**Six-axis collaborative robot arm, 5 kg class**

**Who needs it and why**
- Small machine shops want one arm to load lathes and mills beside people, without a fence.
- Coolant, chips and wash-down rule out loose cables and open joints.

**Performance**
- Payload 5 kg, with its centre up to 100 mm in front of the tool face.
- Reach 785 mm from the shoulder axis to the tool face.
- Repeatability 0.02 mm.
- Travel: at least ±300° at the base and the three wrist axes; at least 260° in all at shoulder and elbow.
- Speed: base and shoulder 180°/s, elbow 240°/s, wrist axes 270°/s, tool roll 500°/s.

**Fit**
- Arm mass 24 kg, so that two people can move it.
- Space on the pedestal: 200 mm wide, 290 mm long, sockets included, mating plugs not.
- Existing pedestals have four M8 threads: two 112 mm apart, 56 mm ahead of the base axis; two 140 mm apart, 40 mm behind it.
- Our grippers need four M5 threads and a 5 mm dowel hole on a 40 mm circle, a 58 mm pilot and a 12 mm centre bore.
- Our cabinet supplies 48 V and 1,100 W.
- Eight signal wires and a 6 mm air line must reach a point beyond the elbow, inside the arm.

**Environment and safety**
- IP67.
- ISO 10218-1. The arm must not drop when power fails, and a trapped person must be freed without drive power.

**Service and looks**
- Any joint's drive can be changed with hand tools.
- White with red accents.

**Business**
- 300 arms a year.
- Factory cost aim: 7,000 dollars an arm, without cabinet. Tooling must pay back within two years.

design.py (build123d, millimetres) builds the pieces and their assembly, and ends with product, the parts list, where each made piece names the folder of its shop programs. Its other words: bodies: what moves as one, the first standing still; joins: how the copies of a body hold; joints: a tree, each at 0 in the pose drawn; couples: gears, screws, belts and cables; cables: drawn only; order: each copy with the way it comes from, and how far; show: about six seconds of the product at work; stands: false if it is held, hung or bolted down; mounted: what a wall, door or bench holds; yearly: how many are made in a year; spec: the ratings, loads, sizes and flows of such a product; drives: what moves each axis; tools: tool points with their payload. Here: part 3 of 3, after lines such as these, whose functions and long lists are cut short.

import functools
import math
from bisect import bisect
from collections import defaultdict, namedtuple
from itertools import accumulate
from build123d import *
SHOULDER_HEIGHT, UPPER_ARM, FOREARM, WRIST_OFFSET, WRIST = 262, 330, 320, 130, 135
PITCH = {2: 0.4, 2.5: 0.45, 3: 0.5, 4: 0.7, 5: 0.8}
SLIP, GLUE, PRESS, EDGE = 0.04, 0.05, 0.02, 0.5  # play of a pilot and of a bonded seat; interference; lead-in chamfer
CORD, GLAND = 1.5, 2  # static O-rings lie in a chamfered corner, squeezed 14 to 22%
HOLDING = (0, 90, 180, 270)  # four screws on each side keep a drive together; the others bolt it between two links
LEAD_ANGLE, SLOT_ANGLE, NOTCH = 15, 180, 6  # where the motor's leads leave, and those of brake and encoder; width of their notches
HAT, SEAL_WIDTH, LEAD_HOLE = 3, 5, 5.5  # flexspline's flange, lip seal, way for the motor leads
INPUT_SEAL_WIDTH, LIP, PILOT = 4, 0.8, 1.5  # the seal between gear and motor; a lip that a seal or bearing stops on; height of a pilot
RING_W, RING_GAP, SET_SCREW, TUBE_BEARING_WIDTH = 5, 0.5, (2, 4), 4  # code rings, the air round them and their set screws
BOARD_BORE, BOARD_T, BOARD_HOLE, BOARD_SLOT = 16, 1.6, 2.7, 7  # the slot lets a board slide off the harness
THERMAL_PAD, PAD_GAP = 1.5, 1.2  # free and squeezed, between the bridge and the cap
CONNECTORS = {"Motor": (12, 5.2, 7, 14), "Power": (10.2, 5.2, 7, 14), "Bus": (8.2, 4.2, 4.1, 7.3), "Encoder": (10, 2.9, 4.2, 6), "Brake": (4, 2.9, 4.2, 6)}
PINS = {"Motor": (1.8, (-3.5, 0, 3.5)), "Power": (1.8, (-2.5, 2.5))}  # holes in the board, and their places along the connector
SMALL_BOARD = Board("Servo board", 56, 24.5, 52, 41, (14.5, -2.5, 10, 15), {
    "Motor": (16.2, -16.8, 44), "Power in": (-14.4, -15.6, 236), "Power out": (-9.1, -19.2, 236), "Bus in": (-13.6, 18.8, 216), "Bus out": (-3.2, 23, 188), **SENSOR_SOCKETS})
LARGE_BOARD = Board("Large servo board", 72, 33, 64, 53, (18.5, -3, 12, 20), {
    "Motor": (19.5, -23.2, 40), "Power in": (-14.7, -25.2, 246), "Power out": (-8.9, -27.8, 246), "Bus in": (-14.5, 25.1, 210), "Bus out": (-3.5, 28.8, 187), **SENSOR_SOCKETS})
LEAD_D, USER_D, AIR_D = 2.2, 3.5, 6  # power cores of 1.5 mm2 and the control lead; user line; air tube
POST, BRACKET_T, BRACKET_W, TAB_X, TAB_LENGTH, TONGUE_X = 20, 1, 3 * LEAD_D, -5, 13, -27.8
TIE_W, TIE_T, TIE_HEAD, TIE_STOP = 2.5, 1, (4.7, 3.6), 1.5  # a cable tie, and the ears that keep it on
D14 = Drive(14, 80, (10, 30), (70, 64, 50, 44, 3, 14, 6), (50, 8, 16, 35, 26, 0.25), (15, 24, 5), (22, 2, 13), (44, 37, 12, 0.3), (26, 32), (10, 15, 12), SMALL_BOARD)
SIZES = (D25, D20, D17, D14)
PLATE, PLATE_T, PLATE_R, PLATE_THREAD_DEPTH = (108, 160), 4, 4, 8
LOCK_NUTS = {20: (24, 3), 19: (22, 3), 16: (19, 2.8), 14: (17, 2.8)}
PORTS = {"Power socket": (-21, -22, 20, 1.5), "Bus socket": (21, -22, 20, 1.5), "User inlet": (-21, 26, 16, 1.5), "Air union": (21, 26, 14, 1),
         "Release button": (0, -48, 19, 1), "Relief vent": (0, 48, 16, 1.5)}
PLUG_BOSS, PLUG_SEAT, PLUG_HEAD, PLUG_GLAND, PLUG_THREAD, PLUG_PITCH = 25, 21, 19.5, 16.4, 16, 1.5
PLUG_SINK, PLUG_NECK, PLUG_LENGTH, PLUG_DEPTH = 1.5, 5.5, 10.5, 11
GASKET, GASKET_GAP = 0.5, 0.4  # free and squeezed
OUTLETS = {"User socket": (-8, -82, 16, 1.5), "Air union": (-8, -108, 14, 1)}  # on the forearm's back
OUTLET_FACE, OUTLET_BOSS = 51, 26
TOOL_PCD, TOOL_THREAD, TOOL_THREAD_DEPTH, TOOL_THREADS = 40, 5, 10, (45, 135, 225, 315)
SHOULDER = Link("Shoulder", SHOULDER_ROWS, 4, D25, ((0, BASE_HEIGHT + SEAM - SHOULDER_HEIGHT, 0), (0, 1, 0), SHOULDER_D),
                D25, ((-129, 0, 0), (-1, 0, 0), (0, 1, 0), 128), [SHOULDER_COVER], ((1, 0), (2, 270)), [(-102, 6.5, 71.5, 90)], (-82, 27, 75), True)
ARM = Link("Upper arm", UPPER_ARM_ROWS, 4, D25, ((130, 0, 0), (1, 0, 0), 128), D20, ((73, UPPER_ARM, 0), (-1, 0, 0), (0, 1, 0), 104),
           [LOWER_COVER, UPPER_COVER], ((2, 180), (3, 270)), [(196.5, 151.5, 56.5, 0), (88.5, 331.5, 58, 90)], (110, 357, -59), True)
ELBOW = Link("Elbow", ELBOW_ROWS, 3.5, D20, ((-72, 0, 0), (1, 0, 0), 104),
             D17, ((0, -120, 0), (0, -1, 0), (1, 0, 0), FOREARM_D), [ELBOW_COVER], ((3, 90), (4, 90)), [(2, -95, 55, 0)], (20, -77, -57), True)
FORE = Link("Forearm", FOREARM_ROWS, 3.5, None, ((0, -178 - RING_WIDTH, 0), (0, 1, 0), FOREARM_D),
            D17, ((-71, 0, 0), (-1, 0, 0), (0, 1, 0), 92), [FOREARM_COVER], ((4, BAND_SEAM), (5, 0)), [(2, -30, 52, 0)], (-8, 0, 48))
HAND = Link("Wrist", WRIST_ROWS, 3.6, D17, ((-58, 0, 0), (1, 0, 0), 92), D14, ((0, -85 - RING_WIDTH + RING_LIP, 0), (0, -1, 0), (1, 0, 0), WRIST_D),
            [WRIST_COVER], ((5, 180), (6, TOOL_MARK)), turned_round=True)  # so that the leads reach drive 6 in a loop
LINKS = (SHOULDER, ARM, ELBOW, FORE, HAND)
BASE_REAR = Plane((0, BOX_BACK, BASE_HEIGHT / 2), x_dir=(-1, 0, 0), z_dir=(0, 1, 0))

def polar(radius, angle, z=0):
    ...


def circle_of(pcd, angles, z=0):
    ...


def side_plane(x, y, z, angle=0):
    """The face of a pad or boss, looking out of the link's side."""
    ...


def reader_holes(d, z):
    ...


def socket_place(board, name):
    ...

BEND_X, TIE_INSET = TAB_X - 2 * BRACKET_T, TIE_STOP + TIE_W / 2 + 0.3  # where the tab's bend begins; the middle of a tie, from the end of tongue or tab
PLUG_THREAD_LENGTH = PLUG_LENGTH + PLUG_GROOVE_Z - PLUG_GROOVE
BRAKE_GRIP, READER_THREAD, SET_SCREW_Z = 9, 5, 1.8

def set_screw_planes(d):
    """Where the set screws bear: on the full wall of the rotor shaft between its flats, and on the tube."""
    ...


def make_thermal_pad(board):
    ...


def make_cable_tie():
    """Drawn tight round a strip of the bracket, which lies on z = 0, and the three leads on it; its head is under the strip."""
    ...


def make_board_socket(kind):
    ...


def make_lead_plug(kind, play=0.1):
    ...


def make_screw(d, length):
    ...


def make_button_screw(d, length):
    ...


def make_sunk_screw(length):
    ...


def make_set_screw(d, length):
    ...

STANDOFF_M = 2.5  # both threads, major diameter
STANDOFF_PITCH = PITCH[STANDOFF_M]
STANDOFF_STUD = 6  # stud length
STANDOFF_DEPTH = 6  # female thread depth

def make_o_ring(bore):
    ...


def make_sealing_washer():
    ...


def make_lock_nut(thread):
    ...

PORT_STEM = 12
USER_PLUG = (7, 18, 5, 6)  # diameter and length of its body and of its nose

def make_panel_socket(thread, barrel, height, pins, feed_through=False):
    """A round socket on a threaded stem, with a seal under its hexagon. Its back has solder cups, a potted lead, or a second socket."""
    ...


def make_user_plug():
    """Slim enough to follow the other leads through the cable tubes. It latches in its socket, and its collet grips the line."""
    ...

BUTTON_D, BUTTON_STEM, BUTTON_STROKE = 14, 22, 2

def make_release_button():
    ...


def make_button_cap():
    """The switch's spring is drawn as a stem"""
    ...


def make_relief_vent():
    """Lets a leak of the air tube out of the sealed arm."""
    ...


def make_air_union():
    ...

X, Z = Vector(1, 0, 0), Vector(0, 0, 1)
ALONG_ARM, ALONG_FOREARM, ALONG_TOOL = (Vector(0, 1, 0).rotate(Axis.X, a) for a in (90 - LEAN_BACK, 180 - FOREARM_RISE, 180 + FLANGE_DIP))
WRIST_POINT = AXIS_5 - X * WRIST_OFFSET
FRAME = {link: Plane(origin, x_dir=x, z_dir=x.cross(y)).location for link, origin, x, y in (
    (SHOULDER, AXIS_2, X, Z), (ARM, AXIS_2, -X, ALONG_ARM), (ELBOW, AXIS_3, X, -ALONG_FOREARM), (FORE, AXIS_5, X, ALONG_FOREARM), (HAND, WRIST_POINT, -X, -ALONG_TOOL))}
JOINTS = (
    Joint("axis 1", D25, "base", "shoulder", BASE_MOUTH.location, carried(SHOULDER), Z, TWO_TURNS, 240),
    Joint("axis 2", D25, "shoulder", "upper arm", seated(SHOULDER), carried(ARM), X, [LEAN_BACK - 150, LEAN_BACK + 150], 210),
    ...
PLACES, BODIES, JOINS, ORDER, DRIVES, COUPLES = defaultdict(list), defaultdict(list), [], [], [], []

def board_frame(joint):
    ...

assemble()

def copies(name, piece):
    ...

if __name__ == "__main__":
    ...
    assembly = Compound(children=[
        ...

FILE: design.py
        *copies("Thermal pad 56", make_thermal_pad(SMALL_BOARD)),  # Thermal pad 56
        *copies("Thermal pad 72", make_thermal_pad(LARGE_BOARD)),  # Thermal pad 72
        *copies("Cable tie", make_cable_tie()),  # Cable tie
        *copies("Motor header", make_board_socket("Motor")),  # Motor header
        *copies("Motor plug", make_lead_plug("Motor")),  # Motor plug
        *copies("Power header", make_board_socket("Power")),  # Power header
        *copies("Power plug", make_lead_plug("Power")),  # Power plug
        *copies("Bus header", make_board_socket("Bus")),  # Bus header
        *copies("Bus plug", make_lead_plug("Bus")),  # Bus plug
        *copies("Encoder header", make_board_socket("Encoder")),  # Encoder header
        *copies("Encoder plug", make_lead_plug("Encoder")),  # Encoder plug
        *copies("Brake header", make_board_socket("Brake")),  # Brake header
        *copies("Brake plug", make_lead_plug("Brake")),  # Brake plug
        *copies("O-ring 87", make_o_ring(87)),  # O-ring 87
        *copies("O-ring 72", make_o_ring(72)),  # O-ring 72
        *copies("O-ring 62", make_o_ring(62)),  # O-ring 62
        *copies("O-ring 85", make_o_ring(85)),  # O-ring 85
        *copies("Bus terminator", make_lead_plug("Bus", -PRESS)),  # Bus terminator
        *copies("O-ring 52", make_o_ring(52)),  # O-ring 52
        *copies("Sealing washer", make_sealing_washer()),  # Sealing washer
        *copies("User socket", make_panel_socket(16, 15, 5, 8)),  # User socket
        *copies("User inlet", make_panel_socket(16, 15, 5, 8, feed_through=True)),  # User inlet
        *copies("User plug", make_user_plug()),  # User plug
        *copies("Release button", make_release_button()),  # Release button
        *copies("Release button cap", make_button_cap()),  # Release button cap
        *copies("Relief vent", make_relief_vent()),  # Relief vent
        *copies("Air union", make_air_union()),  # Air union
        *copies("O-ring 14", make_o_ring(14)),  # O-ring 14
        *copies("Power socket", make_panel_socket(20, 23, 22, 6)),  # Power socket
        *copies("Bus socket", make_panel_socket(20, 23, 22, 12)),  # Bus socket
        *copies("Lock nut M20", make_lock_nut(20)),  # Lock nut M20
        *copies("Lock nut M19", make_lock_nut(19)),  # Lock nut M19
        *copies("Lock nut M16", make_lock_nut(16)),  # Lock nut M16
        *copies("Lock nut M14", make_lock_nut(14)),  # Lock nut M14
        *copies("Screw M4x25", make_screw(4, 25)),  # Screw M4x25
        *copies("Screw M3x14", make_screw(3, 14)),  # Screw M3x14
        *copies("Screw M4x12", make_screw(4, 12)),  # Screw M4x12
        *copies("Screw M2.5x25", make_screw(2.5, 25)),  # Screw M2.5x25
        *copies("Screw M2.5x20", make_screw(2.5, 20)),  # Screw M2.5x20
        *copies("Screw M2.5x6", make_screw(2.5, 6)),  # Screw M2.5x6
        *copies("Screw M2x6", make_screw(2, 6)),  # Screw M2x6
        *copies("Screw M4x35", make_screw(4, 35)),  # Screw M4x35
        *copies("Screw M3x22", make_screw(3, 22)),  # Screw M3x22
        *copies("Screw M3x12", make_screw(3, 12)),  # Screw M3x12
        *copies("Screw M3x8", make_screw(3, 8)),  # Screw M3x8
        *copies("Screw M3x30", make_screw(3, 30)),  # Screw M3x30
        *copies("Screw M3x20", make_screw(3, 20)),  # Screw M3x20
        *copies("Screw M2.5x10", make_screw(2.5, 10)),  # Screw M2.5x10
        *copies("Sunk screw M4x12", make_sunk_screw(12)),  # Sunk screw M4x12
        *copies("Set screw M2x4", make_set_screw(*SET_SCREW)),  # Set screw M2x4
        *copies("Screw M2x8", make_screw(2, 8)),  # Screw M2x8
        *copies("Button screw M4x10", make_button_screw(4, 10)),  # Button screw M4x10
        *copies("Button screw M3x8", make_button_screw(3, 8)),  # Button screw M3x8
        *copies("Button screw M3x5", make_button_screw(3, 5)),  # Button screw M3x5
        *copies("Button screw M2.5x4", make_button_screw(2.5, 4)),  # Button screw M2.5x4
    ])


# ================================================================ the product
def made(name, material, finish, **more):
    return {name: {"folder": name.lower().replace(" ", "_"), "material": material, "finish": finish, **more}}


def bought(name, sold_as, material, finish, grams, threads=()):
    return {name: {"bought": sold_as, "material": material, "finish": finish, "grams": grams, "threads": list(threads)}}

def threads(d, places, length, male=False, pitch=None, way=Z):
    return [{"male": male, "d": d, "pitch": pitch or PITCH[d], "from": tuple(Vector(p)), "to": tuple(Vector(p) + way * length)} for p in places]


def set_screw_thread(d, plane, bore):
    return threads(SET_SCREW[0], [plane.z_dir * d.ring / 2 + Z * plane.origin.Z], (bore - d.ring) / 2, way=plane.z_dir)


def drive_pieces(d):
    n = d.size
    gear = f"strain wave reducer, hat type with crossed roller bearing, size {n}, {d.ratio} to 1, {d.rated} N m"
    motor = f"frameless torque motor {d.stator} x {d.stack_top - d.stack_z:g}, bore {d.rotor_bore}, {d.motor_torque} N m, 48 V high-speed winding"
    brake = f"spring-applied brake {d.brake_torque} N m, 24 V, thin hollow type, {d.brake} across"
    steady = f"thin section bearing {d.tube} x {d.tube_bearing} x {TUBE_BEARING_WIDTH}, radial, sealed, 0.8 kN"
    bearing = {15: "BEARING 6802", 20: "BEARING 6804", 25: "BEARING 6805", 30: "thin section bearing 30 x 42 x 7, radial, 2.9 kN"}[d.stem]
    grams = dict(zip(("hat", "outer", "inner", "spline", "wave", "stator", "winding", "rotor", "brake", "disc", "bearing", "steady"), GRAMS[n]))
    return {
        **made(f"Motor housing {n}", WROUGHT, "black anodised aluminium"), **made(f"Rotor shaft {n}", STRONG, "anodised aluminium"),
        **made(f"Output flange {n}", WROUGHT, "anodised aluminium"), **made(f"Cable tube {n}", WROUGHT, "aluminium"),
        **made(f"Seal plate {n}", WROUGHT, "aluminium"), **made(f"End cap {n}", WROUGHT, "black anodised aluminium"),
        **bought(f"Flexspline {n}", gear, "alloy steel", "bright steel", grams["hat"]),
        **bought(f"Output bearing outer race {n}", gear, "bearing steel", "grey steel", grams["outer"]),
        **bought(f"Output bearing inner race {n}", gear, "bearing steel", "bright steel", grams["inner"]),
        **bought(f"Circular spline {n}", gear, "ductile iron", "blackened steel", grams["spline"], threads(d.screw, circle_of(d.out_pcd, [*HOLDING, *d.out_bolting], d.spline_top), d.wave_z - d.spline_top)),
        **bought(f"Wave generator {n}", gear, "alloy steel", "bright steel", grams["wave"]),
        **bought(f"Stator {n}", motor, "laminated silicon steel", "steel", grams["stator"]),
        **bought(f"Winding {n}", motor, "copper, potted", "copper", grams["winding"]),
        **bought(f"Rotor {n}", motor, "steel ring with neodymium magnets", "nickel", grams["rotor"]),
        **bought(f"Bearing inner ring {n}", bearing, "bearing steel", "bright steel", 0.35 * grams["bearing"]),
        **bought(f"Bearing outer ring {n}", bearing, "bearing steel", "bright steel", 0.65 * grams["bearing"]),
        **bought(f"Tube bearing inner ring {n}", steady, "bearing steel", "bright steel", round(0.35 * grams["steady"], 1)),
        **bought(f"Tube bearing outer ring {n}", steady, "bearing steel", "bright steel", round(0.65 * grams["steady"], 1)),
        **bought(f"Brake body {n}", brake, "mild steel S235", "zinc steel", grams["brake"] - d.stem / 2),
        **bought(f"Brake coil {n}", brake, "copper, potted", "copper", d.stem / 2),
        **bought(f"Brake disc {n}", brake, "steel hub with friction linings", "black linings", grams["disc"]),
        **bought(f"Motor code ring {n}", f"magnetic code ring {d.ring} on a hub with set screw, incremental", "steel", "blackened steel", n - 4, set_screw_thread(d, set_screw_planes(d)[0], d.tail)),
        **bought(f"Output code ring {n}", f"magnetic code ring {d.ring} on a hub with set screw, absolute 19 bit", "steel", "blackened steel", n + 2, set_screw_thread(d, set_screw_planes(d)[1], d.journal)),
        **bought(f"Read head {n}", f"dual magnetic encoder read head for ring {d.ring}, 5 V, BiSS, with non-volatile 16 bit turn counter", "potted electronics", "black plastic", 2,
                 threads(2, reader_holes(d, d.cap_floor), READER_THREAD)),
        **(bought(f"Cable guard {n}", f"flanged guard bush for a {d.tube_bore:g} mm bore, PTFE", "PTFE", "white plastic", n / 40) if d is not D14 else {}),
        **bought(f"Input seal {n}", f"thin rotary shaft seal {d.track} x {d.input_seal} x {INPUT_SEAL_WIDTH}, fkm", "rubber FKM", "brown rubber", n / 8),
        **bought(f"Lip seal {n}", f"thin rotary shaft seal {d.flange} x {d.seal} x {SEAL_WIDTH}, nbr", "rubber NBR", "black rubber", n - 4)}


CAST, WROUGHT, STRONG, SHEET, WHITE, RED = "aluminium A356", "aluminium 6061-T6", "aluminium 7075-T6", "aluminium 5052-H32", "#f2f2f2 paint", "#c8201e paint"
RELEASE_BUTTON = "panel push button 19 mm, momentary, flush, 60 V, 2 A, IP67"
# hat, outer race, inner race, circular spline, wave generator, stator, winding, rotor, brake, its disc, the shaft's and the tube's ball bearing
GRAMS = {25: (85, 400, 290, 190, 140, 291, 170, 191, 440, 30, 26, 6), 20: (45, 220, 200, 105, 65, 89, 103, 72, 180, 18, 22, 6),
         17: (40, 190, 145, 68, 42, 68, 70, 54, 130, 13, 18, 3.5), 14: (32, 165, 105, 42, 24, 40, 43, 33, 85, 9, 7, 1.9)}
PIECES = {
    **made("Base", CAST, WHITE), **made("Connector plate", SHEET, WHITE), **made("Plate gasket", "silicone", "white rubber"), **made("Name plate", SHEET, "anodised aluminium"),
    **made("Base ring", WROUGHT, RED), **made("Forearm ring", SHEET, RED, flexible=True), **made("Wrist ring", WROUGHT, RED),
    **made("Union collar", WROUGHT, "anodised aluminium"), **made("Tool flange", STRONG, "anodised aluminium"), **made("Tie bracket", SHEET, "aluminium"),
    **made("Slotted plug", WROUGHT, WHITE), **made("Socket plug", WROUGHT, WHITE),
    "Dowel 3x8": {"bought": "ISO2338 3x8"}, "Sunk screw M4x12": {"bought": "ISO10642 M4x12"}, "Set screw M2x4": {"bought": "ISO4026 M2x4"},
    **{name: {"bought": f"ORING {name.split()[1]}x{CORD}"} for name in PLACES if name.startswith("O-ring")},
    **bought("Sealing washer", "sealing washer for M4, 4.2 x 7 x 1, soft aluminium", "aluminium", "aluminium", 0.07),
    **bought("Bus terminator", "CAN terminating plug, 120 ohm, for board connector GH, 4 poles", "polyamide with brass contacts", "white plastic", 0.2),
    **bought("Cable tie", "cable tie for a flat bundle, 2.5 wide, 100 long, nylon", "PA6", "black plastic", 0.15),
    **bought("User plug", "miniature push-pull plug with collet, 8 pins, 30 V, 2 A", "brass, nickel plated", "nickel", 4),
    **bought("Release button cap", RELEASE_BUTTON, "stainless steel", "bright steel", 4),
    **bought("Standoff", f"male-female hexagon standoff M2.5 x {POST} + 6, 5 across flats, brass", "brass", "brass", 3.6,
             threads(STANDOFF_M, [(0, 0, -1.5 * STANDOFF_PITCH)], 1.5 * STANDOFF_PITCH - STANDOFF_STUD, True) + threads(STANDOFF_M, [(0, 0, POST)], -STANDOFF_DEPTH)),
    **{name: {"bought": "ISO4762 " + name.split()[1]} for name in PLACES if name.startswith("Screw")},
    **{name: {"bought": "ISO7380 " + name.split()[2]} for name in PLACES if name.startswith("Button screw")}}
for size in (SMALL_BOARD, LARGE_BOARD):
    *_, width, length = size.pad
    PIECES |= made(size.name, "FR4", "green")
    PIECES |= bought(f"Thermal pad {size.d}", f"self-adhesive thermal pad {width} x {length} x {THERMAL_PAD}, 6 W/mK, insulating", "silicone", "grey rubber", width * length / 220)
for name, sold_as, grams in (("Power socket", "circular connector M23, 6 pins, panel, 630 V, 30 A, IP67", 60), ("Bus socket", "circular connector M23, 12 pins, panel, 160 V, 7 A, IP67", 55),
                             ("User socket", "circular connector M12, 8 pins, screw-in, with potted lead, 30 V, 2 A, IP67", 21),
                             ("User inlet", "circular feed-through M12 to miniature push-pull, 8 pins, panel, 30 V, 2 A, IP67", 21),
                             ("Air union", "bulkhead union, push-in outside, swivel with clamp nut inside, 6 mm tube, 10 bar", 20), ("Release button", RELEASE_BUTTON, 16),
                             ("Relief vent", "pressure relief vent M16, opens at 0.2 bar, IP67", 18)):
    thread, pitch = (PORTS | OUTLETS)[name][2:]
    PIECES |= bought(name, sold_as, "brass, nickel plated", "nickel", grams, threads(thread, [(0, 0, 0)], -PORT_STEM, True, pitch))
for _, _, thread, pitch in PORTS.values():
    PIECES |= bought(f"Lock nut M{thread}", f"thin hexagon lock nut M{thread} x {pitch}", "brass, nickel plated", "nickel", thread / 5, threads(thread, [(0, 0, 0)], LOCK_NUTS[thread][1], False, pitch))
PIECES |= bought("Lead grommet", "sleeve grommet for a 5.5 mm hole, bore 4.2, nbr", "rubber NBR", "black rubber", 0.1)
for kind, sold_as, finish, grams in (("Motor", "board connector MR30, 3 poles, 15 A, 30 A peak", "yellow plastic", 1.1), ("Power", "board connector XT30, 2 poles, 15 A, 30 A peak", "yellow plastic", 0.9),
                                     ("Bus", "latching board connector GH, 4 poles, 1 A", "white plastic", 0.15), ("Encoder", "board connector SH, 8 poles, 1 A", "white plastic", 0.13),
                                     ("Brake", "board connector SH, 2 poles, 1 A", "white plastic", 0.05)):
    for part in ("header", "plug"):
        PIECES |= bought(f"{kind} {part}", sold_as, "polyamide with brass contacts", finish, grams)
for link in LINKS:
    PIECES |= made(link.name, CAST, WHITE)
    for cover in link.covers:
        PIECES |= made(cover.name + " cover", CAST, WHITE) | made(cover.name + " gasket", "silicone", "white rubber")
for size in SIZES:
    PIECES |= drive_pieces(size)
for name in ("Slotted plug", "Socket plug"):
    PIECES[name]["threads"] = threads(PLUG_THREAD, [(0, 0, -PLUG_LENGTH)], PLUG_THREAD_LENGTH, True, PLUG_PITCH)
for link in (SHOULDER, ARM, ELBOW, FORE):
    face = side_plane(*link.plug)
    PIECES[link.name]["threads"] = threads(PLUG_THREAD, [face.offset(-PLUG_NECK).origin], (PLUG_NECK - PLUG_DEPTH) * face.z_dir.Z, False, PLUG_PITCH)

# ================================================================ harness
# Power rail, 48 V, 15 A, 23 A for 2 s: from the cabinet's 1.1 kW supply, through its 15 A time-lag fuse and stop contactor, to the power socket; a red and a black core,
#   1.5 mm2 in FEP all the way, run from there to each servo board in turn (XT30, 15 A, 30 A at peak). Each board has a fuse of its own (15 A large, 8 A small) and a surge clamp.
#   What the motors give back goes into the cabinet's braking resistor (2.2 ohm, 100 W), whose chopper lies on the arm's side of fuse and contactor and switches at 52 V.
# Control rail, 48 V, 0.2 A: from a small regulated supply in the cabinet, fused at 1 A, by the bus socket and the control lead. It stays on through every stop,
#   and each board makes 5 V, 0.3 A and 3.3 V, 0.15 A from it for its controller, bus transceiver and read head. It returns by the black core.
# Safe rail, 48 V, 0.6 A: the control rail behind the cabinet's safety relay, by the control lead. It feeds all gate drivers and all brakes.
# Battery, 48 V, 2 Ah, in the cabinet: it holds up the control rail when the mains fail. The coils of contactor and safety relay are fed ahead of it,
#   so that both drop out with the mains and the brakes close.
# The stop button has the drives slow the arm, and after 0.5 s opens contactor and safety relay. Each alone takes the torque off; without the safe rail the springs close all brakes.
# The cabinet's safety controller gets the angles of both code rings of each joint over the bus, numbered and check-summed by the read head
#   and passed on unchanged by the board. It opens contactor and safety relay at once
#   when an angle nears its limit too fast, or when the rings disagree or fall silent.
# Release button (on the connector plate, by two wires from the bus socket): while it is held it joins control rail and safe rail, with the power rail still off.
#   The axis chosen on the pendant then opens its brake and can be moved by hand, damped by its shorted windings.
# Motors 1 to 6 (13, 13, 8, 6, 6 and 4 A rated; 22, 22, 17, 12, 12 and 11 A at peak): the three-phase bridge of the drive's own board, by three phase wires (MR30, 15 A, 30 A at peak).
#   The bridge loses up to 4 W, through its thermal pad into cap, motor housing and link; a thermistor beside it and a model of the winding's heat limit the current.
# Brakes 1 to 6 (24 V, 0.4 A to open, one after another, and 0.2 A to hold): the board's brake switch, pulsed at a half and at a quarter, by two wires.
# Encoders 1 to 6 (motor and output ring, one read head): the board's encoder input, by a ribbon. The read head counts the turns and keeps the count without power,
#   when the brakes hold every axis. Collisions are sensed by the phase shunts.
# Control lead (control rail, safe rail and the CAN pair): from the bus socket to each board in turn, with a terminator on the last.
# Power cores and control lead are fine-stranded and lie loose. Each joint twists them between the tie on its own bracket's tab and the tie on the next bracket's tongue, with slack between.
# User line (8 loose cores in a braid, 30 V, 2 A) and air tube: from the base to the forearm's back. Neither is tied, so that their twist spreads over 1.2 m, and the air unions swivel, with the tube clamped under a nut.
# In the base every lead lies in a service loop, so that the connector plate comes off far enough for a hand to plug and tie the leads behind it.
# Every lead ends in a plug that passes the cable tubes. The twist, and the cores inside control lead, user line and ribbon, are not drawn
CABLES = []
PHASE_WIRE, THIN_WIRE = {25: 1.9, 20: 1.7, 17: 1.4, 14: 1.4}, 1  # phases of 1.5, 1 and 0.5 mm2, in FEP; brake and button wires, and the encoder's ribbon
# Lanes in a clear bore of 12, seen from the board
LANES = {"plus": (TAB_X + LEAD_D / 2, -LEAD_D), "minus": (TAB_X + LEAD_D / 2, 0), "control": (TAB_X + LEAD_D / 2, LEAD_D), "user": (0.4, 3.7), "air": (2, -1.2)}
TONGUE_LEVEL, LINE_LEVEL, LEAN = POST + BRACKET_T + LEAD_D / 2, 35, 1.2  # over the board: leads that arrive; user line and air tube; how far all lean off the tab above its tie
LOOP_DEPTHS, LOOP_HEIGHT, LOOP_ASIDE = (40, 80), 40, 14  # service loops: near and far side behind the connector plate's face; height over the port; step to the side
# The slack that each link holds, as corners (x, y) in its own plane
SLACK = {SHOULDER: [(0, -71), (-9, -57), (3.7, -43)], ARM: [(200, 0), (205, 150), (183.7, 270)], ELBOW: [(-48, 0), (-37, -10.3)],
         FORE: [(0, -165), (-12, -125), (38.7, -70)], HAND: [(-34, 0), (-14, 13.5), (34.7, 13.5), (34.7, 0.2)]}


def cable(d, finish, corners):
    """Lays a cable from corner to corner, each (body, point), and rounds the corners with a radius of three to three and a half diameters."""
    points = [point for _, point in corners]
    legs = [b - a for a, b in zip(points, points[1:])]
    turns = [0, *(math.tan(math.radians(a.get_angle(b)) / 2) for a, b in zip(legs, legs[1:])), 0]
    through = [(corners[0][0], points[0], legs[0])]
    for k in range(1, len(legs)):
        radius = min(3.5 * d, *(legs[i].length / (turns[i] + turns[i + 1] + 1e-6) for i in (k - 1, k)))
        through += [(corners[k][0], points[k] + leg.normalized() * side * radius * turns[k], leg) for leg, side in ((legs[k - 1], -1), (legs[k], 1))]
    through.append((corners[-1][0], points[-1], legs[-1]))
    apart = [stop for stop, after in zip(through, through[1:]) if (after[1] - stop[1]).length > 0.5] + through[-1:]
    CABLES.append({"d": d, "finish": finish, "through": [[body, tuple(point), tuple(way.normalized())] for body, point, way in apart]})


def on_board(joint, *points):
    """Corners (x, y, height over the board)."""
    return [(joint.on, (board_frame(joint) * Pos(x, y, BOARD_T + height)).position) for x, y, height in points]


def over_board(d, z):
    return d.board_z - BOARD_T - z


def in_link(link, *points):
    return [(link.name.lower(), (FRAME[link] * Pos(point)).position) for point in points]


def plug_top(name):
    return CONNECTORS[name.split()[0]][3]


def at_socket(joint, name, height, pin=0):
    """From this height over the board straight into a socket."""
    x, y, _ = (socket_place(joint.drive.board, name) * Pos(pin, 0)).position
    return on_board(joint, (x, y, height), (x, y, plug_top(name)))


def through_tube(joint, name, height, run_on=0):
    """From this height over the board through the drive, and on into the next link."""
    d, (x, y) = joint.drive, LANES[name]
    above, entry, (_, out) = on_board(joint, (x + LEAN, y, height), (x, y, POST + TIE_INSET - TAB_LENGTH + TIE_W / 2), (x, y, over_board(d, d.hub_top + 3 + run_on)))
    return [above, entry, (joint.moves, out)]


def from_port(name, *depths, pin=0, up=0):
    """Straight in from the back of a port."""
    x, y, *_ = PORTS[name]
    return [("base", BASE_REAR.from_local_coords((x + pin, y + up, GASKET_GAP + PLATE_T - depth))) for depth in depths]


def service_loop(port, start, outward, onward, pin=0):
    """From the back of a port once round in the base's box, stepping outward (1) or inward (-1), and down to the level of the way `onward`."""
    (near, far), aside = LOOP_DEPTHS, outward * math.copysign(LOOP_ASIDE, PORTS[port][0])
    way = from_port(port, start, far, pin=pin) + from_port(port, far, pin=pin + aside / 2, up=LOOP_HEIGHT) + from_port(port, near, pin=pin + aside, up=LOOP_HEIGHT)
    (_, top), (_, low) = way[-1], onward[0]
    return way + [("base", Vector(top.X, top.Y, low.Z))] + onward


def lay_chain(name, finish, socket, pin, across, arch):
    """One lead of the chain from board to board. It lies `across` from the middle of each tongue, and leaves its plug in an arch of this height."""
    for before, joint, link in zip((None, *JOINTS), JOINTS, (None, *LINKS)):
        tongue = on_board(joint, (TONGUE_X, across, TONGUE_LEVEL), (-13.1 - abs(across), across, TONGUE_LEVEL))
        if link:
            side = (FRAME[link].inverse() * Pos(tongue[0][1])).position.Z
            way = at_socket(before, socket + " out", arch, pin)[::-1] + through_tube(before, name, arch) + in_link(link, *((x, y, side) for x, y in SLACK[link]))
        else:
            way = service_loop(socket + " socket", PORT_STEM, -1, on_board(joint, (-60, across, TONGUE_LEVEL)), pin)
        cable(LEAD_D, finish, way + tongue + at_socket(joint, socket + " in", TONGUE_LEVEL, pin))


def lay_line(name, d, finish, port, start, outlet, end):
    """From a port to an outlet; `start` and `end` are the lengths of their backs."""
    x, y, *_ = OUTLETS[outlet]
    way = []
    for joint, run_in, run_on in zip(JOINTS, (55, 38, 38, 38), (0, 47, 0, 0)):
        way += on_board(joint, (-run_in, LANES[name][1], LINE_LEVEL)) + through_tube(joint, name, LINE_LEVEL, run_on)
    cable(d, finish, service_loop(port, start, 1, way) + in_link(FORE, (x, y, 0), (x, y, end - OUTLET_FACE)))


def lay_drive_leads(joint):
    d, size = joint.drive, joint.drive.board
    thick = PHASE_WIRE[d.size]
    outside = max(d.lead_r, (size.flat + thick) / math.cos(math.radians(LEAD_ANGLE)))
    swerve = [(d.lead_r, over_board(d, d.brake_z + 2)), (outside, over_board(d, d.cap_z + 1))] if outside > d.lead_r else []
    height = plug_top("Motor") + 3.05 * thick
    for k, pin in enumerate(PINS["Motor"][1][::-1]):
        way = [tuple(polar(r, -LEAD_ANGLE, z) + polar(0.58 * thick, (0, 240, 120)[k])) for r, z in ((d.lead_r, over_board(d, d.coil_top - d.winding)), *swerve, (outside - 1.5, height))]
        fan = [(size.sockets["Motor"][0] + pin / 2, way[-1][1] - 1 + thick * (k - 1), height)] if k else []  # the far wires swing inward, past the near one
        cable(thick, "orange plastic", on_board(joint, *way, *fan) + at_socket(joint, "Motor", height, pin))
    height = plug_top("Brake") + 3.5 * THIN_WIRE
    for pin in (-THIN_WIRE / 2, THIN_WIRE / 2):
        cable(THIN_WIRE, "yellow plastic", on_board(joint, *((1 - d.brake / 2, pin, z) for z in (over_board(d, d.brake_z), height))) + at_socket(joint, "Brake", height, pin))
    height += 2 * THIN_WIRE
    cable(THIN_WIRE, "grey plastic", on_board(joint, *((-3.5 - d.ring / 2, 0, z) for z in (over_board(d, d.cap_floor), height))) + at_socket(joint, "Encoder", height))


def lay_harness():
    plus, minus = PINS["Power"][1]
    lay_chain("plus", "red plastic", "Power", plus, 0, 21)
    lay_chain("minus", "black plastic", "Power", minus, -LEAD_D, 23.5)
    lay_chain("control", "violet plastic", "Bus", 0, LEAD_D, 21)
    lay_line("user", USER_D, "grey plastic", "User inlet", PORT_STEM + USER_PLUG[1], "User socket", PORT_STEM)
    lay_line("air", AIR_D, "blue plastic", "Air union", PORT_STEM + 4, "Air union", PORT_STEM + 4)
    for joint in JOINTS:
        lay_drive_leads(joint)
    for pin in (-4, 4):
        cable(THIN_WIRE, "white plastic", from_port("Bus socket", PORT_STEM, BUTTON_STEM + 8, pin=pin) + from_port("Release button", BUTTON_STEM + 8, BUTTON_STEM, pin=pin))


lay_harness()


def pose(*angles, seconds):
    return {"move": {joint.name: angle for joint, angle in zip(JOINTS, angles)}, "seconds": seconds}


product = {
    "name": "Six-axis collaborative robot arm, 5 kg",
    "yearly": 300,
    "pieces": PIECES,
    "bodies": dict(BODIES),
    "joins": JOINS,
    "joints": [{"name": j.name, "type": "hinge", "on": j.on, "moves": j.moves, "at": tuple(j.fixed.position), "axis": tuple(j.axis), "range": j.range} for j in JOINTS]
    + [{"name": j.name + " rotor", "type": "hinge", "on": j.on, "moves": j.name + " rotor", "at": tuple(j.fixed.position), "axis": tuple(j.axis)} for j in JOINTS],
    "couples": COUPLES,
    "drives": DRIVES,
    "tools": [{"on": "Tool flange-1", "at": tuple(WRIST_POINT + ALONG_TOOL * WRIST), "payload_kg": 5}],
    "cables": CABLES,
    "order": ORDER,
    "show": [pose(55, 75, 0, 0, -23, 0, seconds=1.3), pose(55, 88, 8, 0, -44, 90, seconds=0.7), pose(55, 60, 0, 0, -8, 90, seconds=0.6),
             pose(-70, 55, -25, 90, -40, -280, seconds=1.8), pose(-70, 75, -45, 90, -83, -280, seconds=0.7), pose(0, 0, 0, 0, 0, 0, seconds=1.4)],
    "stands": False,
    "mounted": ["Base-1"],
    "spec": {"grams": 24000, "volts": 48, "watts": 1100, "ip": 67, "mates": [["Tool flange-1", f"PCD {TOOL_PCD}"]]},
}
